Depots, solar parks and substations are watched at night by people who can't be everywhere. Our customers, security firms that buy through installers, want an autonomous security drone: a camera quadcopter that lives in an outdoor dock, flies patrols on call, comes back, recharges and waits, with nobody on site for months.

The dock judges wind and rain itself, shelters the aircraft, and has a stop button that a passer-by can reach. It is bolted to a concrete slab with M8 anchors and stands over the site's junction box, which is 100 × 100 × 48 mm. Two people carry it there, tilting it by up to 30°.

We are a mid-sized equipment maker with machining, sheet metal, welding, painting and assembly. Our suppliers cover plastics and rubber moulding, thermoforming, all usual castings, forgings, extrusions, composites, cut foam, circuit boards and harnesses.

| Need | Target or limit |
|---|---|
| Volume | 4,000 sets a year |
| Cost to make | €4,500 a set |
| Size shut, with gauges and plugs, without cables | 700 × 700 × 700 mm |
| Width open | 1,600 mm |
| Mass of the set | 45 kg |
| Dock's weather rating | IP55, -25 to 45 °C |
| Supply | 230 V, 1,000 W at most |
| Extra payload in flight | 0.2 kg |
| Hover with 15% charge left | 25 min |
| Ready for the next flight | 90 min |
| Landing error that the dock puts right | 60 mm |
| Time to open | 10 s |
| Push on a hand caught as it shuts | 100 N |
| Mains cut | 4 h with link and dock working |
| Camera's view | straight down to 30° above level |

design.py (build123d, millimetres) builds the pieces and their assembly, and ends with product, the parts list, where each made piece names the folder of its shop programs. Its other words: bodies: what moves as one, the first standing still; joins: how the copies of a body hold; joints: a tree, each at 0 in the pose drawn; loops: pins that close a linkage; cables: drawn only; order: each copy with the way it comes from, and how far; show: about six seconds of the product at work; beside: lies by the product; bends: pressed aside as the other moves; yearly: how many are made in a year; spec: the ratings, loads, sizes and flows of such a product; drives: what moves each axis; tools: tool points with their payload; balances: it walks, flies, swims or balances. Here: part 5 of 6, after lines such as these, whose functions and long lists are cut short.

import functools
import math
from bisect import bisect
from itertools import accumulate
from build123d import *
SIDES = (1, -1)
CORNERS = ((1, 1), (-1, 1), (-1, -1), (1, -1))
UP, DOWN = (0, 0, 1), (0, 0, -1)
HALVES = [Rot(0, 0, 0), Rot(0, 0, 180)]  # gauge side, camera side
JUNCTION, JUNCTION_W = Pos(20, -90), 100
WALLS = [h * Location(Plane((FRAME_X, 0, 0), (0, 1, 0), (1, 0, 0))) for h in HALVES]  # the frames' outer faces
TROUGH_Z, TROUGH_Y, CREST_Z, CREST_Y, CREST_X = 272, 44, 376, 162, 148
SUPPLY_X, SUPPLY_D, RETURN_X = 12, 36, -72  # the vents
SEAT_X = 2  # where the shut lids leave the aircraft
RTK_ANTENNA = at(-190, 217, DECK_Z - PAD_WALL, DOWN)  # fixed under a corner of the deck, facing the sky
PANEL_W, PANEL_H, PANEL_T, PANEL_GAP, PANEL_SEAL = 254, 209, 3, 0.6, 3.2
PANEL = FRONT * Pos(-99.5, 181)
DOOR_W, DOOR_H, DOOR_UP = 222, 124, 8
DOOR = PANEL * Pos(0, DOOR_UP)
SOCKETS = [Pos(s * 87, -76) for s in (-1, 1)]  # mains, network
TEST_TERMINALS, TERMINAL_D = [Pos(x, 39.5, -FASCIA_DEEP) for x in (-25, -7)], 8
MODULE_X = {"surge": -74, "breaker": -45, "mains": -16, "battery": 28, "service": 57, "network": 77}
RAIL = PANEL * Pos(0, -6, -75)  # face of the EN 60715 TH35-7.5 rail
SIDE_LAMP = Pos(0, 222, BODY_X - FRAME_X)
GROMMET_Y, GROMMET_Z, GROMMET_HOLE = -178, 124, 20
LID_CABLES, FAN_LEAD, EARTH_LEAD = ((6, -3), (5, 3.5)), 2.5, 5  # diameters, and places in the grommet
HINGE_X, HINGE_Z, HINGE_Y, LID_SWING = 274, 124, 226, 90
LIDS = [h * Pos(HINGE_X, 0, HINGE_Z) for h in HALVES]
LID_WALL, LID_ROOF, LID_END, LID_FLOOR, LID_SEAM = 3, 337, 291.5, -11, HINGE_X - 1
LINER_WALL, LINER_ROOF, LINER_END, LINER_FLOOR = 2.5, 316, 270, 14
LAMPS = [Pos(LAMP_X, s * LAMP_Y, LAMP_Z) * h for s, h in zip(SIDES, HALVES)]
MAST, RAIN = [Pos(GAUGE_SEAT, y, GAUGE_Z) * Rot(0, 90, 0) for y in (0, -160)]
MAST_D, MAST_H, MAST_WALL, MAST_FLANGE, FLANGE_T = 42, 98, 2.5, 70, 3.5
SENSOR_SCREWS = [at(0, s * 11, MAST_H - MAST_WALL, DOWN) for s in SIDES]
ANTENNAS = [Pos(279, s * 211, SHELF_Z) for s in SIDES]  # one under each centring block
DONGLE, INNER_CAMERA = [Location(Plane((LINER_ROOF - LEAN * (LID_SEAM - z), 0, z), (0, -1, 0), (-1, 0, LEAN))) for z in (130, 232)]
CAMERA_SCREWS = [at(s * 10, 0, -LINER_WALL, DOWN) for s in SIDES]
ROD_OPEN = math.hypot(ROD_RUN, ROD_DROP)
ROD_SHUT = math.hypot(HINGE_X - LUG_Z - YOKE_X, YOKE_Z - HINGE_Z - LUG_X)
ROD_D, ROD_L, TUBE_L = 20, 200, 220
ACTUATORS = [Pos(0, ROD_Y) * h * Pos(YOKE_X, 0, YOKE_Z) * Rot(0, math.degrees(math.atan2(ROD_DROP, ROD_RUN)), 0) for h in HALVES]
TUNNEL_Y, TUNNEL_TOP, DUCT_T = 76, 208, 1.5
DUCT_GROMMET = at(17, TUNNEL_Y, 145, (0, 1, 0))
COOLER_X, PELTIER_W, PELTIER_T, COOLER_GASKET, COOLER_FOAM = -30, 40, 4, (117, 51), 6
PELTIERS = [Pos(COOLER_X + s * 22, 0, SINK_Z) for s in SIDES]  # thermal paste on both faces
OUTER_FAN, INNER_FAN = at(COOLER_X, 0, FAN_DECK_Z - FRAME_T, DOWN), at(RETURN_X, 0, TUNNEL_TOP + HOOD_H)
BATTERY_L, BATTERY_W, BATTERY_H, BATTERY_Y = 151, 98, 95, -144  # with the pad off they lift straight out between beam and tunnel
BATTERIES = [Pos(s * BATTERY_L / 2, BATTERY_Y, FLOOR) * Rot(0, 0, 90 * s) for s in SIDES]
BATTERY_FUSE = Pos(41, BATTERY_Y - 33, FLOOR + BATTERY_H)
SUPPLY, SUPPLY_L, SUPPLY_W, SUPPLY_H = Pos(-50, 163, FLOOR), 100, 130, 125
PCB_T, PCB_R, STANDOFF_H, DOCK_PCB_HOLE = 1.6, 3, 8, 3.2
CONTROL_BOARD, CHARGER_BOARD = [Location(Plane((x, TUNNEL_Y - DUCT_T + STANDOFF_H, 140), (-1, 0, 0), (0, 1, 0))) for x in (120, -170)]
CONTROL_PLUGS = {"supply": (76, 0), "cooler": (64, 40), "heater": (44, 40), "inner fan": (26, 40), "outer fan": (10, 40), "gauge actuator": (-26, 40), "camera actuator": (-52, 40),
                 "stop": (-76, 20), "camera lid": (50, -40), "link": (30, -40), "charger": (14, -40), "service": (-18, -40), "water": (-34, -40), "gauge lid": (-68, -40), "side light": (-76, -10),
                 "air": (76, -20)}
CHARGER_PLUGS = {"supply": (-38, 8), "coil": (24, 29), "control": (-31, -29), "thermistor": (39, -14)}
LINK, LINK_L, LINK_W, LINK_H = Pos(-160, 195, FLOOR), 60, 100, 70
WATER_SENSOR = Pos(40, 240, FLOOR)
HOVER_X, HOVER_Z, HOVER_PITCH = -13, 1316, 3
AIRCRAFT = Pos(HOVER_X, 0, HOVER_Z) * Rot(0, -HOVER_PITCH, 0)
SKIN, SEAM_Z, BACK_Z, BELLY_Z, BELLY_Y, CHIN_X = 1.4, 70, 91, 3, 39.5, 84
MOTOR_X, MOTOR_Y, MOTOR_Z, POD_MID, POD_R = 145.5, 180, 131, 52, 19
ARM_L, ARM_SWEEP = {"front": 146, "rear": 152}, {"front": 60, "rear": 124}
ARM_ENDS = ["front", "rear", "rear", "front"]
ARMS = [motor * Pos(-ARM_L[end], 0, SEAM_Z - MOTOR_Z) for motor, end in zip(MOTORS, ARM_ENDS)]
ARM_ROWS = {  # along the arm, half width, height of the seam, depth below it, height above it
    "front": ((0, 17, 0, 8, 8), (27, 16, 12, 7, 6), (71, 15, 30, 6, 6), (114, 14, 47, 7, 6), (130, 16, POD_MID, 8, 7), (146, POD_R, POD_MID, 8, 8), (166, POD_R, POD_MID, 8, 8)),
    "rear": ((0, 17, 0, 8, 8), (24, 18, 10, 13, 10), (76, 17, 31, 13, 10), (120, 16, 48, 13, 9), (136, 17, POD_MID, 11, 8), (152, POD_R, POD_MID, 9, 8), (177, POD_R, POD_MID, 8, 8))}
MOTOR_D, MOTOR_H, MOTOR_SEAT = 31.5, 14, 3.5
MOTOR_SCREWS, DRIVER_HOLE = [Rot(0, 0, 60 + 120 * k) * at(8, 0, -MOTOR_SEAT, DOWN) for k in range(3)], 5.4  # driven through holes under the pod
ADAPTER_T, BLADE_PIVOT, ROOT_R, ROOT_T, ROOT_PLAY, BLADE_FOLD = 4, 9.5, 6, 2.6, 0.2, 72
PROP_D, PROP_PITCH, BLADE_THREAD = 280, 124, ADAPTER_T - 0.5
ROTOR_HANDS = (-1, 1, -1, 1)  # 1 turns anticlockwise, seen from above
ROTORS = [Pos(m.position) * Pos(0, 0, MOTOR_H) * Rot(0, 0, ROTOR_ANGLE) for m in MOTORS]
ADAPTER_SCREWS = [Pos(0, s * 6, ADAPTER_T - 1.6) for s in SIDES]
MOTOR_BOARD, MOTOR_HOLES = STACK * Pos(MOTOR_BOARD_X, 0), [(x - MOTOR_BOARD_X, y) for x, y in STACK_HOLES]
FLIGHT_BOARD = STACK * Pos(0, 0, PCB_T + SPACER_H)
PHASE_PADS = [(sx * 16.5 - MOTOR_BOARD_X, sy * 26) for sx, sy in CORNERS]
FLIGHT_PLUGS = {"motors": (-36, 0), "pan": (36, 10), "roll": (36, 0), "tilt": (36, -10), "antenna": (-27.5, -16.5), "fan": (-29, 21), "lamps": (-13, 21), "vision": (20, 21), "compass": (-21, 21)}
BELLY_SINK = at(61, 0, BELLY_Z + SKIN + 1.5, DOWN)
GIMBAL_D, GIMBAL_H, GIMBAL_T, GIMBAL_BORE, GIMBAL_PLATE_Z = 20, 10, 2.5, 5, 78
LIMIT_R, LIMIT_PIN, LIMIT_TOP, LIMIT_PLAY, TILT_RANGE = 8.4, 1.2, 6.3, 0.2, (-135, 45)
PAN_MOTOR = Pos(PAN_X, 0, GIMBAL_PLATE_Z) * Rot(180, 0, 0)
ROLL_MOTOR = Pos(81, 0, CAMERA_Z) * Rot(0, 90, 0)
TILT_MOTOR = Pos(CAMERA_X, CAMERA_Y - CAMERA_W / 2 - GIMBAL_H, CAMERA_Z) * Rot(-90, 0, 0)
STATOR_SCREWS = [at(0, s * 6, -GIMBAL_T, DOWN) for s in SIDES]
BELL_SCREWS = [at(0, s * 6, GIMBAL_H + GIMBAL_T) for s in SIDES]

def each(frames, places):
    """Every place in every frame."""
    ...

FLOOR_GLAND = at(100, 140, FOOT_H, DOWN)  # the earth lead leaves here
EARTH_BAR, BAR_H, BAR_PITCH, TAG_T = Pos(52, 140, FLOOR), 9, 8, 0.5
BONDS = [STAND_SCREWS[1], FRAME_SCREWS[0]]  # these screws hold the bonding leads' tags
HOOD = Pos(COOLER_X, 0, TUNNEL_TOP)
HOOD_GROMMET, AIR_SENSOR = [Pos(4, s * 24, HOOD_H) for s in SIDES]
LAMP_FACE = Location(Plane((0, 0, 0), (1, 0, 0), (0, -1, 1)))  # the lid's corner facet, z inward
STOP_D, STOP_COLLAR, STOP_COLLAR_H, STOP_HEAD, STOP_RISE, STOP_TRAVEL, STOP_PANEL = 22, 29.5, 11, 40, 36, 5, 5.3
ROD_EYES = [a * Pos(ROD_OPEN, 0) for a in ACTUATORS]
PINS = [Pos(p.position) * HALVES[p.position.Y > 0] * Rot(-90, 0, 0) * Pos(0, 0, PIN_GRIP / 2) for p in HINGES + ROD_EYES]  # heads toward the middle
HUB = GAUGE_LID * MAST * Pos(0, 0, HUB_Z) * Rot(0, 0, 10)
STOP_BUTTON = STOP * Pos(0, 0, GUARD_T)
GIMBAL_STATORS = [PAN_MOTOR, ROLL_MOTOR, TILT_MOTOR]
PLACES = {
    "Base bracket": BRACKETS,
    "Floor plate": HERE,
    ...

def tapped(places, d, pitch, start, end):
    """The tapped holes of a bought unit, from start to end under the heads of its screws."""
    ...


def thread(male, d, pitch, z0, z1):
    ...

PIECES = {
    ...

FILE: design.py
    "Emergency stop head": {"bought": "outdoor emergency stop button 22 mm for panels to 6 mm, low mushroom head, 2 NC, 24 V 6 A, IP65", "material": "PA6", "finish": "red plastic", "grams": 14},
    "Emergency stop nut": {"bought": "outdoor emergency stop button 22 mm for panels to 6 mm, low mushroom head, 2 NC, 24 V 6 A, IP65", "material": "PA6", "finish": "grey plastic", "grams": 4, "threads": [thread(False, STOP_D, 1.5, -6, 0)]},
    "Emergency stop contacts": {"bought": "outdoor emergency stop button 22 mm for panels to 6 mm, low mushroom head, 2 NC, 24 V 6 A, IP65", "material": "PA6", "finish": "grey plastic", "grams": 28},
    "Rating plate": {"folder": "rating_plate", "material": "aluminium 5052-H32", "finish": "black anodised"},
    "Plate screw": {"bought": "TAPPING 2.2x6.5", "material": "stainless steel 304", "finish": "stainless steel"},
    "Hatch insert": {"bought": "INSERT M3x4"},
    "Hatch": {"folder": "hatch", "material": "ASA", "finish": "#d6d5dc plastic"},
    "Hatch seal": {"bought": "square-section sealing ring 98 x 2", "material": "rubber EPDM", "finish": "black rubber", "grams": 1.5},
    "Hatch screw": {"bought": "ISO7380 M3x6", "material": "stainless steel 304", "finish": "stainless steel"},
    "Filter frame": {"folder": "filter_frame", "material": "ASA", "finish": "black plastic"},
    "Filter screw": {"bought": "ISO7380 M3x6", "material": "stainless steel 304", "finish": "stainless steel"},
    "Filter nut": {"bought": "CLINCH M3"},
    "Rod bezel": {"folder": "rod_bezel", "material": "ASA", "finish": "#b9bac0 plastic"},
    "Rod flap": {"folder": "rod_flap", "material": "rubber EPDM", "finish": "black rubber", "flexible": True},
    "Bezel screw": {"bought": "ISO7380 M3x8", "material": "stainless steel 304", "finish": "stainless steel"},
    "Bezel nut": {"bought": "CLINCH M3"},
    "Side light": {"bought": "white LED lamp module 8 mm, 24 V 1 W", "material": "PC", "finish": "dark grey plastic", "grams": 2},
    "Wall grommet": {"bought": "EPDM membrane grommet 20 for a 3.4 mm wall", "material": "rubber EPDM", "finish": "black rubber", "grams": 1.7},
    "Landing pad": {"folder": "landing_pad", "material": "ASA", "finish": "#555d6b plastic"},
    "Pad seal": {"bought": "self-adhesive closed-cell EPDM foam strip 5 x 5", "material": "foam", "finish": "black rubber", "grams": 8},
    "Charging coil": {"bought": "litz transmitter coil on ferrite, 76 x 44 x 5, 10 uH, 200 W, with thermistor", "material": "copper", "finish": "copper", "grams": 85},
    "Pad screw": {"bought": "ISO7380 M4x12", "material": "stainless steel 304", "finish": "stainless steel"},
    "Pad nut": {"bought": "CLINCH M4"},
    "Pad cap": {"folder": "pad_cap", "material": "rubber EPDM", "finish": "#474d57 rubber"},
    "Hinge block": {"folder": "hinge_block", "material": "aluminium A380", "finish": "black paint"},
    "Block screw": {"bought": "ISO7380 M5x10 with thread lock", "material": "stainless steel 304", "finish": "stainless steel"},
    "Block nut": {"bought": "CLINCH M5"},
    "Hinge leaf": {"folder": "hinge_leaf", "material": "aluminium A380", "finish": "black paint"},
    "Hinge bush": {"bought": "flanged plain bush 6 x 8 x 8, flange 12, plastic", "material": "filled pa6 with solid lubricant", "finish": "dark grey plastic", "grams": 0.35},
    "Hinge pin": {"folder": "hinge_pin", "material": "stainless steel 304", "finish": "stainless steel"},
    "Pin clip": {"bought": "DIN6799 5", "material": "stainless steel 304"},
    "Leaf screw": {"bought": "ISO7380 M5x10 with thread lock", "material": "stainless steel 304", "finish": "stainless steel"},
    "Gauge lid shell": {"folder": "gauge_lid_shell", "material": "ASA", "finish": "#d6d5dc plastic"},
    "Camera lid shell": {"folder": "camera_lid_shell", "material": "ASA", "finish": "#d6d5dc plastic"},
    "Lid spar": {"folder": "lid_spar", "material": "galvanised steel DX51D", "finish": "zinc steel"},
    "Spar screw": {"bought": "TAPPING 3.5x10", "material": "stainless steel 304", "finish": "stainless steel"},
    "Drive lug": {"folder": "drive_lug", "material": "aluminium A380", "finish": "black paint"},
    "Lug screw": {"bought": "ISO7380 M5x10 with thread lock", "material": "stainless steel 304", "finish": "stainless steel"},
    "Spar nut": {"bought": "CLINCH M5"},
    "Status lens": {"folder": "status_lens", "material": "PC", "finish": "#8f8d8c plastic"},
    "Status lamp": {"bought": "sealed RGB LED module 24 V 1 W, 46 x 14", "material": "PC", "finish": "white plastic", "grams": 6},
    "Left cheek": {"folder": "left_cheek", "material": "ASA", "finish": "#474d57 plastic"},
    "Right cheek": {"folder": "right_cheek", "material": "ASA", "finish": "#474d57 plastic"},
    "Gauge lid liner": {"folder": "gauge_lid_liner", "material": "ASA", "finish": "#474d57 plastic"},
    "Camera lid liner": {"folder": "camera_lid_liner", "material": "ASA", "finish": "#474d57 plastic"},
    "Liner screw": {"bought": "ISO7380 M4x8", "material": "stainless steel 304", "finish": "stainless steel"},
    "Liner nut": {"bought": "CLINCH M4"},
    "Roof screw": {"bought": "TAPPING 3.5x10", "material": "stainless steel 304", "finish": "blackened steel"},
    "Cheek screw": {"bought": "TAPPING 2.9x9.5", "material": "stainless steel 304", "finish": "blackened steel"},
    "Short bumper": {"folder": "short_bumper", "material": "silicone", "finish": "#c6c9d6 rubber"},
    "Tall bumper": {"folder": "tall_bumper", "material": "silicone", "finish": "#c6c9d6 rubber"},
    "Bumper screw": {"bought": "TAPPING 2.9x16", "material": "stainless steel 304", "finish": "stainless steel"},
    "Seam seal": {"folder": "seam_seal", "material": "foam", "finish": "black rubber"},
    "Flue seal": {"folder": "flue_seal", "material": "foam", "finish": "black rubber"},
    "Link antenna": {"bought": "dual-band link antenna 2.4 and 5.8 GHz, 42 x 50 x 8", "material": "ASA", "finish": "black plastic", "grams": 20},
    "Centring block": {"folder": "centring_block", "material": "ASA", "finish": "#474d57 plastic"},
    "Antenna screw": {"bought": "TAPPING 2.9x9.5", "material": "stainless steel 304", "finish": "blackened steel"},
    "RTK antenna": {"bought": "multi-band GNSS patch antenna 60 x 60 x 12, with its adhesive pad of 1 mm acrylic foam", "material": "ceramic", "finish": "beige plastic", "grams": 90},
    "Dongle box": {"folder": "dongle_box", "material": "ASA", "finish": "#2c3038 plastic"},
    "Dongle": {"bought": "cellular USB dongle 5 V", "material": "ABS", "finish": "black plastic", "grams": 25},
    "Dongle screw": {"bought": "TAPPING 2.9x9.5", "material": "stainless steel 304", "finish": "stainless steel"},
    "Inner camera": {"bought": "wide-angle camera with light, 5 V", "material": "ASA", "finish": "#474d57 plastic", "grams": 25, "threads": tapped(CAMERA_SCREWS, 3, 0.5, LINER_WALL, LINER_WALL + 7)},
    "Inner camera screw": {"bought": "ISO7380 M3x8", "material": "stainless steel 304", "finish": "stainless steel"},
    "Rain sensor": {"bought": "piezo rain sensor 100 mm, 24 V", "material": "stainless steel 304", "finish": "stainless steel", "grams": 160},
    "Rain sensor seal": {"bought": "ORING 80x2.65", "material": "rubber EPDM", "finish": "black rubber"},
    "Mast seal": {"bought": "ORING 38x5", "material": "rubber EPDM", "finish": "black rubber"},
    "Gauge ring": {"folder": "gauge_ring", "material": "ASA", "finish": "#d6d5dc plastic"},
    "Ring screw": {"bought": "TAPPING 2.9x9.5", "material": "stainless steel 304", "finish": "stainless steel"},
    "Wind mast": {"folder": "wind_mast", "material": "ASA", "finish": "#d6d5dc plastic"},
    "Mast screw": {"bought": "TAPPING 2.9x9.5", "material": "stainless steel 304", "finish": "stainless steel"},
    "Mast camera": {"bought": "camera module 8 mm, 5 V", "material": "PC", "finish": "black plastic", "grams": 2},
    "Mast light": {"bought": "white LED lamp module 8 mm, 24 V 1 W", "material": "PC", "finish": "white plastic", "grams": 2},
    "Wind sensor": {"bought": "wind speed sensor, magnetic encoder on two ball bearings, shaft 4", "material": "ASA", "finish": "#d6d5dc plastic", "grams": 30, "threads": tapped(SENSOR_SCREWS, 3, 0.5, 2.5, 9.5)},
    "Wind spindle": {"bought": "wind speed sensor, magnetic encoder on two ball bearings, shaft 4", "material": "stainless steel 304", "finish": "stainless steel", "grams": 3},
    "Sensor screw": {"bought": "ISO7380 M3x8", "material": "stainless steel 304", "finish": "stainless steel"},
    "Cup hub": {"folder": "cup_hub", "material": "aluminium 6061-T6", "finish": "light grey anodised"},
    "Hub screw": {"bought": "ISO4026 M3x4", "material": "stainless steel 304"},
    "Wind cup": {"folder": "wind_cup", "material": "ASA", "finish": "#d6d5dc plastic"},
    "Hull": {"folder": "hull", "material": "PC-ABS", "finish": "#9b9ea6 plastic"},
    "Chassis": {"folder": "chassis", "material": "PA6-GF30", "finish": "black plastic"},
    "Chassis screw": {"bought": "TAPPING 2.2x9.5", "material": "stainless steel 304", "finish": "stainless steel"},
    "Bay liner": {"folder": "bay_liner", "material": "PC-ABS", "finish": "#2c3038 plastic"},
    "Top cover": {"folder": "top_cover", "material": "PC-ABS", "finish": "#9b9ea6 plastic"},
    "Nose screw": {"bought": "TAPPING 2.2x9.5", "material": "stainless steel 304", "finish": "stainless steel"},
    "Bay lid": {"folder": "bay_lid", "material": "PC-ABS", "finish": "#9b9ea6 plastic"},
    "Bay lid screw": {"bought": "TAPPING 2.2x6.5", "material": "stainless steel 304", "finish": "stainless steel"},
    "Port cover": {"folder": "port_cover", "material": "silicone", "finish": "#6f7278 rubber"},
    "Front lower arm": {"folder": "front_lower_arm", "material": "PA6-GF30", "finish": "#9b9ea6 plastic"},
    "Front upper arm": {"folder": "front_upper_arm", "material": "PA6-GF30", "finish": "#9b9ea6 plastic"},
    "Rear lower arm": {"folder": "rear_lower_arm", "material": "PA6-GF30", "finish": "#9b9ea6 plastic"},
    "Rear upper arm": {"folder": "rear_upper_arm", "material": "PA6-GF30", "finish": "#9b9ea6 plastic"},
    "Tongue screw": {"bought": "TAPPING 2.2x9.5", "material": "stainless steel 304", "finish": "stainless steel"},
    "Root screw": {"bought": "TAPPING 2.2x13", "material": "stainless steel 304", "finish": "stainless steel"},
    "Arm lamp": {"bought": "green LED lamp module 8 mm, 5 V", "material": "PC", "finish": "#35e08a plastic", "grams": 1},
    "Arm antenna": {"bought": "dual-band strip antenna 2.4 and 5.8 GHz, 36 x 5, with coax and U.FL plug", "material": "FR4", "finish": "black plastic", "grams": 0.4},
    "Compass": {"bought": "potted three-axis magnetometer module 14 x 10, I2C, 3.3 V", "material": "FR4", "finish": "black plastic", "grams": 0.7},
    "Motor stator": {"bought": "brushless outrunner motor 2607, 650 KV, 14.8 V 8 A, sensorless, leads with 2 mm bullet plugs", "material": "aluminium", "finish": "copper", "grams": 27, "threads": tapped(MOTOR_SCREWS, 2.5, 0.45, MOTOR_SEAT, MOTOR_SEAT + 6)},
    "Motor bell": {"bought": "brushless outrunner motor 2607, 650 KV, 14.8 V 8 A, sensorless, leads with 2 mm bullet plugs", "material": "aluminium", "finish": "black anodised", "grams": 18, "threads": tapped(each([Pos(0, 0, MOTOR_H)], ADAPTER_SCREWS), 2, 0.4, 2.4, 6.1)},
    "Motor screw": {"bought": "ISO7380 M2.5x8 with thread lock", "material": "stainless steel 304", "finish": "stainless steel"},
    "Blade adapter": {"folder": "blade_adapter", "material": "aluminium A380", "finish": "black paint"},
    "Adapter screw": {"bought": "ISO7045 M2x6 with thread lock", "material": "stainless steel 304", "finish": "stainless steel"},
    "Clockwise blade": {"folder": "clockwise_blade", "material": "PA6-GF30", "finish": "#3d3f45 plastic"},
    "Anticlockwise blade": {"folder": "anticlockwise_blade", "material": "PA6-GF30", "finish": "#3d3f45 plastic"},
    "Blade screw": {"bought": "shoulder screw 4 x 2.8, M3, with thread lock", "material": "stainless steel 304", "finish": "stainless steel", "grams": 0.9, "threads": [thread(True, 3, 0.5, -BLADE_THREAD, 0)]},
    "Motor board": {"folder": "motor_board", "material": "FR4", "finish": "black plastic"},
    "Board spacer": {"bought": "nylon spacer 2.7 x 5 x 8", "material": "PA6", "finish": "white plastic", "grams": 0.13},
    "Flight board": {"folder": "flight_board", "material": "FR4", "finish": "black plastic"},
    "Stack screw": {"bought": "TAPPING 2.2x16", "material": "stainless steel 304", "finish": "stainless steel"},
    "Cooling fan frame": {"bought": "light axial fan 25 x 10 on ball bearings, 5 V 0.6 W", "material": "PBT-GF30", "finish": "black plastic", "grams": 4},
    "Cooling fan impeller": {"bought": "light axial fan 25 x 10 on ball bearings, 5 V 0.6 W", "material": "PBT-GF30", "finish": "black plastic", "grams": 3},
    "Dome antenna": {"bought": "helical GNSS RTK antenna 34 x 18", "material": "PC", "finish": "beige plastic", "grams": 22},
    "Receiver coil": {"bought": "wireless power receiver, litz coil on ferrite with rectifier and charge regulator, 17 V 150 W", "material": "copper", "finish": "copper", "grams": 42},
    "Belly sink": {"folder": "belly_sink", "material": "aluminium 6063-T6", "finish": "black anodised"},
    "Vision computer": {"bought": "shielded vision and video radio module 30 x 40, 14.8 V 6 W", "material": "aluminium", "finish": "tin", "grams": 16},
    "Vision camera": {"bought": "vision camera module 8 mm", "material": "PC", "finish": "black plastic", "grams": 1.5},
    "Upper vision camera": {"bought": "fisheye vision camera module 8 mm", "material": "PC", "finish": "black plastic", "grams": 1.5},
    "Beacon": {"bought": "LED beacon module 8 mm, 5 V", "material": "PC", "finish": "white plastic", "grams": 1.5},
    "Belly light": {"bought": "LED landing light with infrared range sensor 8 mm, 5 V", "material": "PC", "finish": "white plastic", "grams": 1.5},
    "Landing foot": {"folder": "landing_foot", "material": "PA6", "finish": "#9b9ea6 plastic"},
    "Flight battery": {"bought": "lithium-ion battery pack 14.76 V 7.8 Ah 115 Wh, with protection, thermistor, SMBus gauge and latches", "material": "PC-ABS", "finish": "#26282c plastic", "grams": 534},
    "Battery latch": {"bought": "lithium-ion battery pack 14.76 V 7.8 Ah 115 Wh, with protection, thermistor, SMBus gauge and latches", "material": "PC-ABS", "finish": "#6f7278 plastic", "grams": 5},
    "Battery connector": {"bought": "blade battery connector for a board, 2 power poles of 40 A and 2 signal poles in a nylon body", "material": "brass", "finish": "brass", "grams": 3},
    "Lead grommet": {"bought": "push-in silicone grommet for a 5.5 mm hole", "material": "silicone", "finish": "black rubber", "grams": 0.04},
    "Gimbal damper": {"bought": "silicone damping ball 7.6 x 13", "material": "silicone", "finish": "black rubber", "grams": 0.4},
    "Damping plate": {"folder": "damping_plate", "material": "aluminium 5052-H32", "finish": "black anodised"},
    "Gimbal stator": {"bought": "brushless gimbal motor 1505, hollow shaft of 5 mm bore, with magnetic encoder and end stops 180 degrees apart", "material": "aluminium", "finish": "#6f7278 paint", "grams": 7, "threads": tapped(STATOR_SCREWS, 2, 0.4, GIMBAL_T, GIMBAL_T + 4.2)},
    "Gimbal bell": {"bought": "brushless gimbal motor 1505, hollow shaft of 5 mm bore, with magnetic encoder and end stops 180 degrees apart", "material": "aluminium", "finish": "#6f7278 paint", "grams": 6, "threads": tapped(BELL_SCREWS, 2, 0.4, GIMBAL_T, GIMBAL_T + 4.2)},
    "Stator screw": {"bought": "ISO7045 M2x6 with thread lock", "material": "stainless steel 304", "finish": "stainless steel"},
    "Bell screw": {"bought": "ISO7045 M2x6 with thread lock", "material": "stainless steel 304", "finish": "stainless steel"},
    "Pan arm": {"folder": "pan_arm", "material": "aluminium 5052-H32", "finish": "black anodised"},
    "Roll arm": {"folder": "roll_arm", "material": "aluminium 5052-H32", "finish": "#6f7278 paint"},
    "Camera housing": {"folder": "camera_housing", "material": "aluminium A380", "finish": "#6f7278 paint"},
    "Camera plug": {"bought": "push-in silicone plug for a 5 mm hole", "material": "silicone", "finish": "#6f7278 rubber", "grams": 0.06},
    "Camera bezel": {"folder": "camera_bezel", "material": "PC", "finish": "#2c3038 plastic"},
    "Camera module": {"bought": "camera module with wide, tele and thermal lenses", "material": "glass", "finish": "black plastic", "grams": 68},
}


def copies(name, k=0, of=1):
    """The names of a piece's copies; with of, the k-th of so many equal shares."""
    share = len(PLACES[name]) // of
    return [f"{name}-{i + 1}" for i in range(k * share, (k + 1) * share)]

def all_of(*names, k=0, of=1):
    return [copy for name in names for copy in copies(name, k, of)]


def place_of(copy):
    name, _, number = copy.rpartition("-")
    return PLACES[name][int(number) - 1]


def point(frame, x=0, y=0, z=0):
    return [round(v, 4) for v in (frame * Pos(x, y, z)).position]


def way(frame, x=0, y=0, z=1):
    return [round(v, 6) for v in (frame * Pos(x, y, z)).position - frame.position]


# ---------------------------------------------------------------- bodies and joints

LID_NAMES = ("gauge", "camera")
ROTOR_NAMES = ("front left", "rear left", "rear right", "front right")
GIMBAL_AXES = ("gimbal pan", "gimbal roll", "gimbal tilt")
ARM_COPIES = [(f"{end.capitalize()} upper arm-{n}", f"{end.capitalize()} lower arm-{n}") for end, n in zip(ARM_ENDS, (1, 1, 2, 2))]
IN_ARMS = (["Arm antenna-1"], ["Compass-1"], [], ["Arm antenna-2"])
BLADE_COPIES = [copies("Anticlockwise blade" if hand > 0 else "Clockwise blade", k // 2, 2) for k, hand in enumerate(ROTOR_HANDS)]
SWITCHGEAR = all_of("Surge protector", "Surge breaker", "Mains switch", "Battery switch", "Service panel", "Network protector")
ON_BOTH_LIDS = ("Lid spar", "Spar screw", "Spar nut", "Liner nut", "Drive lug", "Lug screw", "Hinge leaf", "Hinge bush", "Leaf screw", "Status lens", "Status lamp", "Left cheek", "Right cheek",
                "Liner screw", "Roof screw", "Cheek screw", "Bumper screw", "Link antenna", "Centring block", "Antenna screw", "Flue seal")
ON_ONE_LID = (("Gauge lid shell", "Gauge lid liner", "Short bumper", "Rain sensor", "Rain sensor seal", "Gauge ring", "Ring screw", "Mast seal", "Wind mast", "Mast screw", "Mast camera", "Mast light", "Wind sensor", "Sensor screw"),
              ("Camera lid shell", "Camera lid liner", "Tall bumper", "Seam seal", "Dongle box", "Dongle", "Dongle screw", "Inner camera", "Inner camera screw"))

BODIES = {
    "dock": ["Floor plate-1"],
    "wind cups": all_of("Wind spindle", "Cup hub", "Hub screw", "Wind cup"),
    "stop button": ["Emergency stop head-1"],
    **{f"{name.lower()} fan": [f"{name} fan impeller-1"] for name in ("Outer", "Inner", "Cooling")},
    "aircraft": all_of("Hull", "Chassis", "Chassis screw", "Top cover", "Bay lid", "Bay lid screw", "Port cover", "Front lower arm", "Front upper arm", "Rear lower arm", "Rear upper arm",
                       "Tongue screw", "Root screw", "Arm lamp", "Motor stator", "Motor screw", "Motor board", "Board spacer", "Flight board", "Stack screw", "Cooling fan frame",
                       "Dome antenna", "Receiver coil", "Belly sink", "Vision computer", "Vision camera", "Upper vision camera", "Beacon", "Belly light", "Landing foot", "Flight battery", "Battery latch",
                       "Battery connector", "Bay liner", "Nose screw", "Arm antenna", "Compass", "Gimbal damper", "Damping plate") + ["Lead grommet-1"] + all_of("Gimbal stator", "Stator screw", k=0, of=3),
    "gimbal pan": ["Pan arm-1", "Lead grommet-2", "Lead grommet-3"] + all_of("Gimbal bell", "Bell screw", k=0, of=3) + all_of("Gimbal stator", "Stator screw", k=1, of=3),
    "gimbal roll": ["Roll arm-1", "Lead grommet-4", "Lead grommet-5"] + all_of("Gimbal bell", "Bell screw", k=1, of=3) + all_of("Gimbal stator", "Stator screw", k=2, of=3),
    "gimbal tilt": all_of("Camera housing", "Camera plug", "Camera bezel", "Camera module") + ["Lead grommet-6"] + all_of("Gimbal bell", "Bell screw", k=2, of=3),
}


def hinge(name, on, frame, axis=UP, **more):
    return {"name": name, "type": "hinge", "on": on, "moves": name, "at": point(frame), "axis": way(frame, *axis), **more}


CLIMB = Vector(HOVER_X - SEAT_X, 0, HOVER_Z - TROUGH_Z)  # from the seat in the trough to where the aircraft hovers
JOINTS = [
    # The aircraft flies freely on its rotors' thrust
    {"name": "flight", "type": "turn-slide", "on": "dock", "moves": "aircraft", "at": point(AIRCRAFT), "axis": list(CLIMB.normalized()), "about": [0, 1, 0],
     "range": {"slide": [-CLIMB.length, 300], "turn": [HOVER_PITCH - 25, HOVER_PITCH + 25]}, "lifts_off": True, "holds_by": "load"},
    {"name": "stop button", "type": "slide", "on": "dock", "moves": "stop button", "at": point(STOP_BUTTON, z=STOP_RISE), "axis": [0, -1, 0], "range": [0, STOP_TRAVEL]},
    hinge("outer fan", "dock", place_of("Outer fan frame-1")), hinge("inner fan", "dock", INNER_FAN), hinge("cooling fan", "aircraft", place_of("Cooling fan frame-1")),
    hinge("gimbal pan", "aircraft", AIRCRAFT * PAN_MOTOR, DOWN, range=[-27, 27]),
    hinge("gimbal roll", "gimbal pan", AIRCRAFT * ROLL_MOTOR, range=[-45, 45]),
    hinge("gimbal tilt", "gimbal roll", AIRCRAFT * TILT_MOTOR, DOWN, range=list(TILT_RANGE)),
]
LOOPS = []
DRIVES = [{"joint": name, "by": [f"Gimbal stator-{k + 1}", f"Gimbal bell-{k + 1}"], "rated": 0.015, "peak": 0.024, "speed": 100} for k, name in enumerate(GIMBAL_AXES)]
for k, name in enumerate(LID_NAMES):
    lid, case, rod = f"{name} lid", f"{name} actuator", f"{name} rod"
    BODIES[lid] = all_of(*ON_ONE_LID[k]) + all_of(*ON_BOTH_LIDS, k=k, of=2) + [f"Hinge pin-{5 + k}", f"Pin clip-{5 + k}"]
    BODIES[case], BODIES[rod] = [f"Actuator case-{k + 1}"], [f"Actuator rod-{k + 1}"]
    JOINTS += [hinge(lid, "dock", LIDS[k] * Pos(0, HINGE_Y), (0, -1, 0), range=[0, LID_SWING]), hinge(case, "dock", ACTUATORS[k], (0, -1, 0), range=[-1, 10]),
               {"name": rod, "type": "slide", "on": case, "moves": rod, "at": point(ACTUATORS[k], TUBE_L), "axis": way(ACTUATORS[k], -1, 0, 0), "range": [0, ROD_OPEN - ROD_SHUT + 1]}]
    LOOPS += [{"between": [rod, lid], "at": point(ROD_EYES[k]), "axis": [0, 1, 0]}]
    DRIVES += [{"joint": lid, "by": BODIES[case] + BODIES[rod], "rated": 30, "peak": 30, "speed": 12}]  # 500 N on the shortest lever, 60 mm; the current limit falls as the lever grows
JOINTS += [hinge("wind cups", "gauge lid", HUB)]
# At 1610 g a rotor hovers on 0.063 N m at 5000 rpm; 8 A give 0.115 N m, 6700 rpm and 7.2 N
for k, name in enumerate(ROTOR_NAMES):
    rotor = f"{name} rotor"
    BODIES[rotor] = all_of("Motor bell", "Blade adapter", "Adapter screw", "Blade screw", k=k, of=4)
    JOINTS += [hinge(rotor, "aircraft", AIRCRAFT * ROTORS[k])]
    DRIVES += [{"joint": rotor, "by": [f"Motor stator-{k + 1}", f"Motor bell-{k + 1}"], "rated": 0.08, "peak": 0.115, "speed": 40000}]
    for n, copy in enumerate(BLADE_COPIES[k], 1):
        BODIES[f"{name} blade {n}"] = [copy]
        JOINTS += [hinge(f"{name} blade {n}", rotor, place_of(copy), range=[-BLADE_FOLD, BLADE_FOLD], holds_by="load")]  # flung out as the rotor turns

CLINCH_NUTS = {sheet: all_of(*nuts, k=k, of=len(PLACES[name])) for name, *nuts in (
    ("Base bracket", "Bracket nut"), ("Floor plate", "Floor nut"), ("Side frame", "Block nut", "Pad nut", "Bezel nut", "Filter nut"),
    ("Fan deck", "Fan deck nut"), ("Rail stand", "Rail nut"), ("Lid spar", "Spar nut", "Liner nut")) for k, sheet in enumerate(copies(name))}
GROMMET_HOSTS = ("Damping plate-1", "Pan arm-1", "Pan arm-1", "Roll arm-1", "Roll arm-1", "Camera housing-1")
WALL_BEADS = ("Hinge bead", "Filter bead", "Bezel bead")
JOINS = [[copy, host, how] for how, host, held in (
    ("press", "Air tunnel-1", all_of("Board standoff")),
    # The knurled inserts are melted in
    ("press", "Front shell-1", all_of("Panel insert")), ("press", "Rear shell-1", all_of("Hatch insert")),
    ("press", "Cabinet panel-1", all_of("Door insert")),
    *(("press", sheet, nuts) for sheet, nuts in CLINCH_NUTS.items()),
    # Blind rivets are set by pulling their mandrel
    *(("stake", frame, copies("Beam rivet", k, 2)) for k, frame in enumerate(copies("Side frame"))),
    ("stake", "Drive beam-1", all_of("Beam rivet", "Yoke rivet")), ("stake", "Drive yoke-1", all_of("Yoke rivet")),
    *(("press", host, [grommet]) for host, grommet in zip(GROMMET_HOSTS, copies("Lead grommet"))),
    *(("glue", hatch, [seal]) for hatch, seal in zip(copies("Hatch"), copies("Hatch seal"))),
    ("glue", "Front shell-1", all_of("Panel gasket")),
    ("press", "Landing pad-1", all_of("Pad cap")),
    ("snap", "DIN rail-1", SWITCHGEAR),
    ("glue", "Floor plate-1", all_of("Water sensor")),
    ("glue", "Rear shell-1", all_of("Side light")),
    ("glue", "Cabinet panel-1", all_of("Door gasket", "Tongue plug")),
    ("glue", "Hot sink-1", all_of("Cooler gasket")),
    ("glue", "Landing pad-1", all_of("Charging coil", "RTK antenna", "Pad seal")),
    ("glue", "Cold hood-1", all_of("Return gasket", "Supply gasket", "Air sensor")), ("glue", "Air tunnel-1", all_of("Hood gasket", "Tunnel bead")),
    ("glue", "Backup battery-1", all_of("Battery fuse")),
    # Sealant closes the shells' lap, the tunnel's flanges, the floor's edge and the windows of the side walls
    ("glue", "Rear shell-1", ["Front shell-1"]), ("glue", "Floor plate-1", all_of("Floor bead", "Air tunnel")),
    *(("glue", frame, all_of(*WALL_BEADS, k=k, of=2)) for k, frame in enumerate(copies("Side frame"))),
    *(("glue", f"{name.capitalize()} lid liner-1", all_of("Link antenna", "Flue seal", k=k, of=2)) for k, name in enumerate(LID_NAMES)),
    ("glue", "Gauge lid shell-1", copies("Status lens", 0, 2)),
    ("glue", "Camera lid shell-1", copies("Status lens", 1, 2)),
    *(("glue", lens, [lamp]) for lens, lamp in zip(copies("Status lens"), copies("Status lamp"))),
    ("glue", "Camera lid liner-1", all_of("Seam seal", "Dongle")),
    ("glue", "Wind mast-1", all_of("Mast camera", "Mast light")),
    ("glue", "Cup hub-1", all_of("Wind cup")),
    ("glue", "Hull-1", all_of("Receiver coil", "Belly sink", "Vision camera", "Belly light", "Landing foot", "Bay liner")),
    ("glue", "Hull-1", ["Top cover-1"]),  # a bead of peelable silicone seals the seam
    ("glue", "Top cover-1", all_of("Dome antenna", "Upper vision camera", "Beacon")),
    ("glue", "Belly sink-1", all_of("Vision computer")),
    ("glue", "Chassis-1", all_of("Cooling fan frame")), ("solder", "Motor board-1", all_of("Battery connector")),
    ("press", "Camera housing-1", all_of("Camera plug")),
    ("press", "Top cover-1", ["Port cover-1"]), ("press", "Hull-1", ["Port cover-2"]),
    ("snap", "Hull-1", all_of("Battery latch")),
    ("snap", "Bay liner-1", all_of("Gimbal damper")), ("snap", "Damping plate-1", all_of("Gimbal damper")),
    # By ultrasound, before the motor goes on; the energy director on the lower rim melts away and isn't drawn
    *(("weld", upper, [lower]) for upper, lower in ARM_COPIES),
    *(("glue", lower, inside) for (_, lower), inside in zip(ARM_COPIES, IN_ARMS)),
    *(("glue", lower, [lamp]) for (_, lower), lamp in zip(ARM_COPIES, copies("Arm lamp"))),
    ("glue", "Camera bezel-1", all_of("Camera module", "Camera housing")),
) for copy in held]


# ---------------------------------------------------------------- order of assembly

def put(names, source=UP, travel=40, **more):
    straight = {} if "path" in more else {"from": list(source), "travel": travel}
    return {"put": [names] if isinstance(names, str) else names, **straight, **more}


def fit(names, travel=25, axis=UP):
    """Steps for screws and the like, which come in along their own axis."""
    ways = {}
    for copy in copies(names) if isinstance(names, str) else names:
        ways.setdefault(tuple(way(place_of(copy), *axis)), []).append(copy)
    return [put(group, source, travel) for source, group in ways.items()]


def group(name, first, *steps):
    return {"group": name, "steps": [{"put": [first] if isinstance(first, str) else first}, *steps]}


def nutted(sheet):
    return sheet, *fit(CLINCH_NUTS[sheet], 10)


def gunned(*names):
    return [{"put": copies(name), "in_place": "poured"} for name in names]


def lid_steps(k):
    name, lid, hinges = LID_NAMES[k], LIDS[k], (2 * k, 2 * k + 1)
    own = lambda piece: copies(piece, k, 2)
    on_shell = ([*fit("Rain sensor seal"), *fit("Rain sensor"), *fit("Gauge ring"), *fit("Ring screw")], [])[k]
    on_liner = ([], [put("Seam seal-1"), *fit("Inner camera"), *fit("Inner camera screw"), *fit("Dongle"), *fit("Dongle box"), *fit("Dongle screw")])[k]
    bumpers = copies(("Short bumper", "Tall bumper")[k])
    return [
        group(f"{name} liner", f"{name.capitalize()} lid liner-1", *fit(own("Left cheek"), axis=DOWN), *fit(own("Right cheek")), *fit(own("Cheek screw")),
              *fit(own("Link antenna")), *fit(own("Centring block")), *fit(own("Antenna screw")), *fit(bumpers[:1]), *fit(bumpers[1:], axis=DOWN), *fit(own("Bumper screw")), *on_liner),
        group(f"{name} spar", *nutted(f"Lid spar-{k + 1}")),
        *(group(f"leaf {n + 1}", f"Hinge leaf-{n + 1}", *fit(copies("Hinge bush", n, 4))) for n in hinges),
        group(f"{name} lid", f"{name.capitalize()} lid shell-1", *fit(own("Status lens")), *fit(own("Status lamp")), *on_shell, put(f"@{name} spar"), *fit(own("Spar screw")),
              put(f"@{name} liner", path=[[0, 0, 8], way(lid, -360, 0, 0)]), *fit(own("Liner screw")), *fit(own("Roof screw")), put(own("Flue seal")),
              put(own("Drive lug")), *fit(own("Lug screw")), *(put(f"@leaf {n + 1}") for n in hinges), *fit(own("Leaf screw"))),
        put(f"@{name} lid", path=[[0, 0, -12], way(lid, 200, 0, 0)]),
        *(put(f"Hinge pin-{n + 1}", path=[way(PINS[n], z=42), way(lid, -8, 0, 0), [0, 0, 60]]) for n in hinges),
        *fit([f"Hinge pin-{5 + k}"], 50), put([f"Pin clip-{n + 1}" for n in (*hinges, 4 + k)], travel=15)]


def air(x=0, y=0, z=1):
    return way(AIRCRAFT, x, y, z)


def arm_steps(k):
    upper, lower = ARM_COPIES[k]
    return [group(f"arm {k + 1}", lower, *(put(copy, air()) for copy in IN_ARMS[k]), put(upper, air()),
                  put([f"Motor stator-{k + 1}", f"Motor bell-{k + 1}"], air()), *fit(copies("Motor screw", k, 4)), *fit([f"Arm lamp-{k + 1}"])),
            put(f"@arm {k + 1}", air()), *fit([f"Tongue screw-{k + 1}"])]


def gimbal_motor(k, travel=15, axis=UP):
    return put([f"Gimbal stator-{k + 1}", f"Gimbal bell-{k + 1}"], way(AIRCRAFT * GIMBAL_STATORS[k], *axis), travel)


ORDER = [
    {"put": copies("Base bracket")}, *fit("Bracket nut"),
    group("floor", *nutted("Floor plate-1"), put("Link computer-1"), *fit("Computer screw"), put("Power supply-1"), *fit("Supply screw"),
          *fit("Earth gland"), *fit("Gland nut"), *fit("Drain valve"), *fit("Drain nut")),
    put("@floor"), *fit("Bracket screw"), put("Earth bar-1"), *fit("Earth screw"), put("Water sensor-1"),
    group("fan deck", *nutted("Fan deck-1"), put(all_of("Outer fan frame", "Outer fan impeller"), DOWN), *fit("Outer fan screw", 40)),
    put("@fan deck"), *fit(copies("Fan deck screw", 0, 2)),
    group("cooler", "Air tunnel-1", *fit("Board standoff"), *fit("Duct grommet"), put("Hot sink-1", DOWN, 160), *fit("Hot sink screw"), put("Cooler gasket-1"), put(copies("Peltier module")), put("Cold sink-1"), *fit("Cold sink screw", 40),
          put("Hood gasket-1"), put("Cold hood-1"), *fit("Hood screw"), *fit("Hood grommet"), *fit("Air sensor"),
          put(all_of("Inner fan frame", "Inner fan impeller")), put("Heater-1"), *fit("Inner fan screw", 45), *fit("Return gasket"), *fit("Supply gasket"),
          *fit("Control board"), *fit("Charger board"), *fit("Board screw")),
    put("@cooler", travel=160), *fit("Tunnel screw"), *fit(copies("Fan deck screw", 1, 2)),
    *(put(copy, travel=160) for copy in copies("Backup battery")), put("Battery strap-1", travel=110), *fit("Strap screw"), put("Battery fuse-1"),
    *(group(f"side {k + 1}", *nutted(frame)) for k, frame in enumerate(copies("Side frame"))),
    group("frame", "Drive beam-1", put("Drive yoke-1", (0, -1, 0)), *fit("Yoke rivet"),
          *(put([f"Actuator case-{k + 1}", f"Actuator rod-{k + 1}"], path=[way(HALVES[k], 25, 0, 0), [0, -60, 0]]) for k in (0, 1)), *fit("Yoke pin", 60), put(copies("Yoke clip")),
          *(put(f"@side {k + 1}", path=[way(HALVES[k], 25, 0, -7), way(ACTUATORS[k], 170, 0, 0)]) for k in (0, 1)), *fit("Beam rivet")),
    put("@frame", travel=260), put("Earth tag-2"), *fit("Frame screw"), *gunned("Tunnel bead"),
    group("switchgear", *nutted("Rail stand-1"), *fit("DIN rail"), *fit("Rail screw"), *(put(copy, (0, 1, 0)) for copy in SWITCHGEAR)),
    put("@switchgear", travel=250), put("Earth tag-1"), *fit("Stand screw"),
    group("rear", "Rear shell-1", *fit("Hatch insert")),
    put("@rear", travel=300, aside={f"Actuator rod-{k + 1}": way(ACTUATORS[k], -150, 0, 0) for k in (0, 1)}),
    group("front", "Front shell-1", *fit("Panel insert"), *fit("Panel gasket"), *fit("Rating plate"), *fit("Plate screw"), *fit("Stop guard"),
          put(all_of("Emergency stop body", "Emergency stop head"), (0, 1, 0)), *fit("Emergency stop nut", axis=DOWN), *fit("Emergency stop contacts", axis=DOWN)),
    put("@front", travel=300), *fit("Shell screw"), *gunned("Floor bead", *WALL_BEADS), put(copies("Rim brace")), *fit("Brace screw"),
    group("cabinet", "Cabinet panel-1", *fit("Door insert"), *fit("Tongue plug", axis=DOWN), *fit("Test terminal"), *fit("Terminal nut"), *fit("Mains socket"), *fit("Network socket"), *fit("Socket nut"), *fit("Door gasket")),
    put("@cabinet", (0, 1, 0)), *fit("Panel screw"),
    put("Cabinet door-1", (-1, 0.2, 0), turn={"at": point(DOOR, -DOOR_W / 2 - 1, 0, -PANEL_T), "axis": [0, 0, -1], "angle": 10}), *fit("Door screw"),
    *(step for n in (1, 2) for step in (group(f"hatch {n}", f"Hatch-{n}", put(f"Hatch seal-{n}", (0, 1, 0))), put(f"@hatch {n}", (0, -1, 0)))),
    *fit("Hatch screw"), *fit("Filter frame"), *fit("Filter screw"), *fit("Side light"), *fit("Wall grommet"),
    *(put(f"{name}-{k + 1}", path=[way(WALLS[k], 0, -2 * (name == "Rod flap"), 7), way(ACTUATORS[k], 170, 0, 0)]) for name in ("Rod flap", "Rod bezel") for k in (0, 1)), *fit("Bezel screw", 12),
    *fit("Hinge block"), *fit("Block screw", 40), *lid_steps(0), *lid_steps(1),
    group("pad", "Landing pad-1", put(all_of("Charging coil", "RTK antenna", "Pad seal"), DOWN, 70)), put("@pad", travel=100), *fit("Pad screw"), *fit("Pad cap"),
    group("mast", "Wind mast-1", *fit("Mast camera"), *fit("Mast light"), put(all_of("Wind sensor", "Wind spindle"), (1, 0, 0)), *fit("Sensor screw", 110)),
    *fit("Mast seal"), put("@mast", (1, 0, 0)), *fit("Mast screw"), *fit("Cup hub"), *fit("Hub screw"), *fit("Wind cup", axis=(1, 0, 0)),
    # On site the anchors are set in the slab first and the dock is lowered over them; the slab is left out
    put(copies("Anchor"), DOWN), *(put(copy, path=[[0, 0, 24], way(place_of(copy), 50, 50, 0)]) for copy in all_of("Anchor washer", "Anchor spring washer", "Anchor nut")),
    put("Junction box-1", (0, 1, 0), 450), *fit("Socket cap"), *fit("Mains plug"), *fit("Network plug"),
    group("camera front", "Camera bezel-1", *fit("Camera module", axis=DOWN)),
    group("camera", "Camera housing-1", *fit(["Lead grommet-6"], 6), gimbal_motor(2, axis=DOWN), *fit(copies("Bell screw", 2, 3), 60), *fit("Camera plug"), put("@camera front", air(1, 0, 0))),
    group("gimbal arms", "Pan arm-1", gimbal_motor(1), *fit(copies("Stator screw", 1, 3), 10), *fit(copies("Lead grommet")[1:3], 6),
          put("Roll arm-1", air(1, 0, 0)), *fit(copies("Bell screw", 1, 3), 10), *fit(copies("Lead grommet")[3:5], 6)),
    group("gimbal mount", "Damping plate-1", gimbal_motor(0), *fit(copies("Stator screw", 0, 3), 10), *fit(["Lead grommet-1"], 6), *fit("Gimbal damper", axis=DOWN)),
    group("drivers", "Motor board-1", *fit("Battery connector", axis=DOWN)),
    group("cover", "Top cover-1", put("Dome antenna-1", air(z=-1), 50), *fit("Upper vision camera"), *fit("Beacon"), *fit(["Port cover-1"]), *fit("Bay lid"), *fit("Bay lid screw")),
    group("aircraft", "Hull-1", put("Receiver coil-1", air(), 80), put("Belly sink-1", air(), 80), put("Vision computer-1", air(), 80),
          *fit("Vision camera"), *fit("Belly light"), *fit("Landing foot", axis=DOWN),
          put("Chassis-1", air(), 70), *fit("Chassis screw", 70), put("Bay liner-1", air(), 70), *fit(["Port cover-2"]), *(step for k in range(4) for step in arm_steps(k)),
          put("@drivers", air()), *fit("Board spacer"), *fit("Flight board"), *fit("Stack screw"), put(all_of("Cooling fan frame", "Cooling fan impeller"), air()),
          put("@gimbal mount", air()), put("@gimbal arms", path=[air(z=-0.5), air(9, 0, 0), air(z=-3), air(80, 0, 0)]), *fit(copies("Bell screw", 0, 3), 60),
          put("@camera", air(1, 0, 0), 70), *fit(copies("Stator screw", 2, 3), 10), put("@cover", air()), *fit("Root screw"), *fit("Nose screw", 70),
          *fit("Blade adapter"), *fit("Adapter screw"), *fit("Clockwise blade"), *fit("Anticlockwise blade"), *fit("Blade screw"),
          put(all_of("Flight battery", "Battery latch"), air(-1, 0, 0), 150)),
    put("@aircraft"),
]


# ---------------------------------------------------------------- wiring
# Dock rails
#   100-240 V, 10 A: mains socket, mains switch (C10, 30 mA), supply
#     the surge protector is tapped ahead of the mains switch: live through its own breaker, neutral straight, earth in 6 mm2
#   earth: socket, protector, supply, site electrode, rail stand and frame each have their own way on the earth bar; the floor's clinch nuts are pressed in after anodising
#   24 V, 20 A: supply, backed by two 12 V 12 Ah batteries with a 25 A fuse in the link between them, behind the battery switch; feeds the control board (fuse 20 A)
#   28 V, 10 A: supply; feeds the charger board (fuse 10 A)
#   5 V, 3 A and 3.3 V, 0.3 A: made on the control board
# Charger: its controller sweeps the half bridge down from 200 kHz and holds 13 A rms in the coil. It stops on 23 A peak, on 70 C at the coil,
#   or when the power that it draws is 30 W more than the aircraft reports over the link (no aircraft, or metal on the pad)
# Dock loads, each on the control board's plug of its name, and each 24 V branch behind a fuse of its own
#   lid actuators, 1.5 A each: DRV8870 bridges, fed through the stop button's contacts; Hall encoders in the same cable.
#     From 60 degrees until the seals touch the limit is 0.35 A (12 N m, 70 N where lid and body pass), and a lid that reaches it backs off
#   cooler 4.6 A, heater 4.2 A, both fans, side light, and the buzzer on the board: low-side MOSFETs
#   lid harnesses: red, green and blue of the status lamps, mast light, wind and rain sensors
#   water sensor: I2C; air sensor: analogue input; service keys: inputs; charger: serial line; link computer: 24 V and a serial line
# Link computer: network through its surge protector; RTK coax; USB to the service panel; to each lid a cable with USB for cameras and dongle, and two coax for the antennas
# Aircraft rails
#   14.8 V, 13 A hovering and 28 A peak: flight battery on the motor board's blade connector; the receiver coil charges it through pads of its own
#   5 V, 4 A for the gimbal alone: its own converter on the flight board, behind a 2 A fuse
#   5 V, 2 A (0.9 A drawn) and from it 3.3 V, 0.6 A: made on the flight board
# Aircraft loads
#   rotor motors, 8 A peak each, sensorless: on the motor board a controller, six 40 V MOSFETs and a shunt for each; three leads in each arm
#   gimbal motors, 0.75 A rated and 1.2 A peak, with their encoders: STSPIN233 drivers on the flight board; six cores each, threaded through the hollow shafts before their plugs are housed
#   battery gauge (charge, cell temperature): SMBus through the motor board; compass: I2C; fan, lamps: MOSFETs; all on the flight board
#   cameras and both arm antennas: micro-coax to the vision computer

def on(body, frame, *points):
    return [[body, point(frame, *p)] for p in points]


def docked(*points):
    return on("dock", Pos(), *points)


def aboard(*points):
    return on("aircraft", AIRCRAFT, *points)


def plug(board, spot, rise=24, body="dock"):
    """The last stretch of a cable, down into its socket."""
    return on(body, board, (*spot, rise), (*spot, PCB_T))


def control(name):
    return plug(CONTROL_BOARD, CONTROL_PLUGS[name])


def charger(name):
    return plug(CHARGER_BOARD, CHARGER_PLUGS[name])


def flight(name):
    return plug(AIRCRAFT * FLIGHT_BOARD, FLIGHT_PLUGS[name], 8, "aircraft")


def cable(d, *stretches, finish="black rubber"):
    """A cable through the points of its stretches, heading at each between the legs that meet there."""
    stops = [stop for stretch in stretches for stop in stretch]
    legs = [(Vector(b[1]) - Vector(a[1])).normalized() for a, b in zip(stops, stops[1:])]
    headings = [(a + b).normalized() for a, b in zip([legs[0], *legs], [*legs, legs[-1]])]
    return {"d": d, "finish": finish, "through": [[*stop, [round(v, 4) for v in heading]] for stop, heading in zip(stops, headings)]}


def pole(name, end, shift=0):
    """The upper (1) or lower terminal of a rail module, and the way out of it."""
    return on("dock", RAIL, *((MODULE_X[name] + shift, end * v, 20) for v in (40, 58)))


def terminal(y):
    return on("dock", SUPPLY, *((SUPPLY_L / 2 - 10, y, SUPPLY_H + z) for z in (12, 32)))


def post(k, side):
    return on("dock", BATTERIES[k], *((side * 30, 62, BATTERY_H + z) for z in (22, 6)))


def port(y):
    return on("dock", LINK, *((0, y, LINK_H + z) for z in (40, 0)))


def earth(k, side=1):
    """The last stretch into a way of the earth bar."""
    return on("dock", EARTH_BAR, *(((k - 2.5) * BAR_PITCH, side * y, BAR_H / 2) for y in (16, 3)))


def tag(k):
    return on("dock", BONDS[k], (-16, 0, 6), (-5, 0, 1.8))


EARTH, RED = "#9fb81c rubber", "red rubber"
LID_JUNCTION = 235
CABLES = [
    *(cable(d, on("dock", PANEL * socket, (0, 0, 60), (0, -45, 100), (0, -98, 55)), docked((x, 280, 6), (x, 100, 6)), on("dock", JUNCTION, (x / 3, 110, 22), (x / 3, JUNCTION_W / 2, 24)))
      for d, socket, x in zip((10, 7), SOCKETS, (75, 0))),
    cable(7, on("dock", PANEL * SOCKETS[0], (0, 0, -16), (10, -2, -42), (50, -2, -55)), pole("mains", -1)[::-1]),
    cable(3, on("dock", PANEL * SOCKETS[0], (0, -6, -16), (10, -16, -40)), docked((110, 215, 72), (92, 180, 68)), earth(3), finish=EARTH),
    cable(3, pole("mains", -1, -9), pole("breaker", -1)[::-1]),
    *(cable(2, on("dock", PANEL * test, (0, 0, -16), (0, 5, -24)), pole("mains", 1, shift)[:1], finish=RED) for test, shift in zip(TEST_TERMINALS, (-9, 9))),
    cable(3, pole("breaker", 1), pole("surge", 1, 9)[::-1]),
    cable(3, pole("mains", -1, 9), on("dock", RAIL, (MODULE_X["mains"] - 4, -70, 8), (MODULE_X["breaker"] - 7, -70, 8)), pole("surge", -1, 9)[::-1], finish="blue rubber"),
    cable(EARTH_LEAD, pole("surge", -1, -9), docked((160, 208, 84), (112, 202, 76), (80, 172, 74)), earth(2), finish=EARTH),
    cable(6, pole("mains", 1, 9), docked((70, 208, 256), (20, 202, 250)), terminal(37)[::-1]),
    cable(3, terminal(25), docked((16, 182, 200), (18, 170, 100)), earth(0), finish=EARTH),
    cable(3, earth(1)[::-1], docked((30, 166, 70)), tag(0), finish=EARTH),
    cable(3, earth(4, -1)[::-1], docked((90, 114, 63), (165, 106, 64)), tag(1), finish=EARTH),
    cable(EARTH_LEAD, earth(5)[::-1], docked((88, 160, 84)), on("dock", FLOOR_GLAND, (0, 0, -20), (0, 0, -9), (0, 0, 22), (0, 0, 28)), docked((98, 200, 8), (100, 290, 3), (180, 320, 3), (330, 420, 3)), finish=EARTH),
    cable(5, terminal(-37), docked((22, 122, 205), (34, 122, 160)), control("supply"), finish=RED),
    cable(4, terminal(-18), docked((-60, 135, 222), (-122, 125, 190)), charger("supply"), finish=RED),
    cable(5, terminal(12), docked((25, 192, 238)), pole("battery", 1)[::-1], finish=RED),
    cable(4, pole("battery", -1, -9), docked((92, 195, 108), (92, 160, 135), (92, 135, 215), (90, 60, 236), (80, -70, 230), (30, -110, 205)), post(0, 1), finish=RED),
    cable(4, pole("battery", -1, 9), docked((84, 195, 108), (84, 160, 135), (84, 135, 215), (80, 60, 236), (62, -66, 228), (0, -104, 208)), post(1, -1)),
    cable(4, post(0, -1)[::-1], on("dock", BATTERY_FUSE, (-10, 0, 26), (-10, 0, 14)), finish=RED),
    cable(4, post(1, 1)[::-1], on("dock", BATTERY_FUSE, (-22, 0, 46), (10, 0, 30), (10, 0, 14)), finish=RED),
    cable(3, on("dock", RTK_ANTENNA, (0, 0, 12), (0, 0, 40)), port(40)),
    cable(3, pole("service", 1), docked((10, 226, 256), (-110, 214, 226)), port(30)),
    cable(2, on("dock", HOOD * AIR_SENSOR, (0, 0, 3), (2, 0, 12)), docked((10, -34, 248), (50, -10, 244), (50, 84, 222), (50, 122, 160)), control("air")),
    cable(5, on("dock", PANEL * SOCKETS[1], (0, 0, -16), (-4, 0, -40)), pole("network", -1)[::-1]),
    cable(5, pole("network", 1), docked((-20, 216, 246), (-120, 205, 215)), port(20)),
    cable(3, pole("service", -1), docked((78, 203, 98), (125, 140, 98)), control("service")),
    cable(5, on("dock", STOP_BUTTON, (0, 0, -47), (-10, 0, -85)), docked((0, 160, 255), (150, 140, 240), (192, 128, 185)), control("stop")),
    cable(3, on("dock", WATER_SENSOR, (10, -12, 5)), docked((80, 200, 78), (140, 135, 90)), control("water")),
    cable(2, on("dock", WALLS[0] * SIDE_LAMP, (0, 0, -5), (0, 0, -22)), docked((224, 80, 222), (216, 118, 160)), control("side light")),
    cable(FAN_LEAD, on("dock", DUCT_GROMMET, (0, 0, 60 - TUNNEL_Y), (0, 0, 3), (0, 0, 14)), docked((50, 130, 168)), control("outer fan")),
    # The leads of fan and heater leave the well under its foam gasket
    cable(2, on("dock", INNER_FAN, (0, 24, 33.4), (0, 36, 33.4), (12, 60, 26)), docked((40, 108, 218)), control("inner fan")),
    cable(2.4, on("dock", INNER_FAN, (8, 24, 32.4), (8, 36, 33.6), (20, 62, 28)), docked((30, 114, 228)), control("heater"), finish=RED),
    cable(4, on("dock", HOOD * HOOD_GROMMET, (0, 0, -17), (0, 0, 4), (2, 16, 16)), docked((-10, 88, 230)), control("cooler"), finish=RED),
    cable(1.6, *(on("dock", module, (-s * PELTIER_W / 2, 17, PELTIER_T / 2)) for module, s in zip(PELTIERS, SIDES)), finish=RED),  # the cooler's two modules are in series
    cable(5, docked((SUPPLY_X, 38, 265.5), (0, 72, 262), (-150, 108, 238), (-192, 122, 192)), charger("coil")),
    cable(2, docked((SUPPLY_X + 10, 37, 265.5), (8, 76, 262), (-150, 116, 244), (-208, 126, 190)), charger("thermistor")),
    cable(2.5, control("charger")[::-1], docked((60, 116, 86), (15, 89, 82), (-105, 88, 82), (-128, 112, 96)), charger("control")),
    cable(4, control("link")[::-1], docked((60, 118, 78), (15, 90, 72), (-105, 89, 72), (-150, 118, 84)), on("dock", LINK, (0, -LINK_W / 2, 32))),
]
for k, (name, s) in enumerate(zip(LID_NAMES, SIDES)):
    in_lid = functools.partial(on, f"{name} lid", LIDS[k])
    across = [] if s > 0 else [(-140, -62, 240), (110, -56, 246), (172, -20, 234)]
    CABLES.append(cable(5, on(f"{name} actuator", ACTUATORS[k], (112, 0, -36), (132, 0, -38)),
                        docked((s * 142, -213, 214), (s * 156, -212, 230), (s * 170, -200, 238), (s * 182, -100, 238), *across, (160 - 12 * s, 70, 226), (160 - 13 * s, 120, 206)), control(f"{name} actuator")))
    # Harness and data cable cross to the lid on the hinge's axis, where they only bend
    for d, shift, start in ((*LID_CABLES[0], control(f"{name} lid")[::-1] + docked(*([(204, 130, 130), (206, 110, 215)] if s > 0 else [(52, 140, 130), (20, 140, 232), (-160, 90, 226)]), (s * 204, 20, 224))),
                            (*LID_CABLES[1], port(-10 - 10 * s)[::-1] + docked((-150, 150 - 10 * s, 225), *[(0, 125, 252), (170, 95, 244)] * (s > 0), (s * 192, 20, 226)))):
        y = GROMMET_Y + shift
        CABLES.append(cable(d, start, docked((s * (199 - 2 * shift), -90, 220), (s * 200, y + 12, 165), (s * 228, y, GROMMET_Z + 1), (s * 244, y, GROMMET_Z), (s * 259, y, GROMMET_Z)),
                            in_lid((10, s * y, -3.2), (24, s * y, -3.5), (140, s * y, -3.5), (170, s * y, -3.5), (LID_JUNCTION, s * y, 8))))
    harness, data = [[lead["through"][-1][:2]] for lead in CABLES[-2:]]
    for lamp, antenna in zip(LAMPS, ANTENNAS):
        branch = in_lid(*((LID_JUNCTION, share * lamp.position.Y, 12) for share in (0.69, 0.74)))
        CABLES += [cable(2, harness, branch, on(f"{name} lid", LIDS[k] * lamp * LAMP_FACE, (10, -6, 18), (10, 1.5, LID_WALL + 6.2))),
                   cable(2, data, branch, on(f"{name} lid", LIDS[k] * antenna, (-8, 0, -50), (0, 0, -16), (0, 0, 0)))]
    in_mast = lambda v, *last: (MAST, (40, -40, -60), (0, v, -25), (0, v, 10), *last)
    ends = ([(harness, RAIN, (10, 0, -45), (0, 0, -14)), (harness, *in_mast(0, (0, 0, MAST_H))), (data, *in_mast(3, (-4, 2, 64), (-15.5, 0, 72))), (harness, *in_mast(-3, (-4, -2, 38), (-15.5, 0, 46)))],
            [(data, DONGLE, (-60, -95, 30), (-50, -65, -6), (-14, -40, -10), (0, -9, -10), (0, 0, -5), (0, 0, 0)),
             (data, INNER_CAMERA, (-66, -197, 30), (-58, -167, -6), (-50, -110, -10), (0, -9, -10), (0, 0, -5), (0, 0, 0))])[k]
    CABLES += [cable(2, source, on(f"{name} lid", LIDS[k] * frame, *points)) for source, frame, *points in ends]

VISION = aboard((62, 14, 22), (60, 12, BELLY_SINK.position.Z + 6))
RISER = aboard((31, 33, 78), (31, 35, 58), (48, 34.5, 34), (58, 31, 28))  # between the chassis and the hull
for arm, end, (sx, sy), pads, inside in zip(ARMS, ARM_ENDS, CORNERS, PHASE_PADS, IN_ARMS):
    in_arm = functools.partial(on, "aircraft", AIRCRAFT * arm)
    run = lambda y, root, up, last=3: in_arm(*((x, y, mid + up) for x, _, mid, _, _ in ARM_ROWS[end][last:0:-1]), (5, root, 2.8), (0, root, 2.4), (-10, root, 3), (-20, root, 5))
    CABLES += [cable(2.4, in_arm((ARM_L[end], 0, MOTOR_Z - SEAM_Z), (ARM_L[end] - 2, -3, POD_MID + 3), (ARM_L[end] - 12, -7, POD_MID)), run(-4, -1, 0.5), plug(AIRCRAFT * MOTOR_BOARD, pads, 6, "aircraft")),
               cable(0.8, in_arm((ARM_L[end] + 9, 0, POD_MID - 3.5), (ARM_L[end] + 2, 0, POD_MID - 1), (ARM_L[end] - 8, 5, POD_MID - 1)), run(3.5, 1, 1.5),
                     aboard((sx * 36, sy * 30, 80), (sx * 26, sy * 21, 82)), flight("lamps"))]
    for copy in inside:
        onward = [aboard((-36, 30, 80)), flight("compass")] if end == "rear" else [aboard((62, sy * 22, 73), (67, sy * 16, 66), (67, sy * 12, 40)), VISION]
        CABLES.append(cable(1.1, on("aircraft", place_of(copy), (-4, 0, 1), (-10, -1, 4.4)), run(5, 2.2, 1.5, 1), *onward))
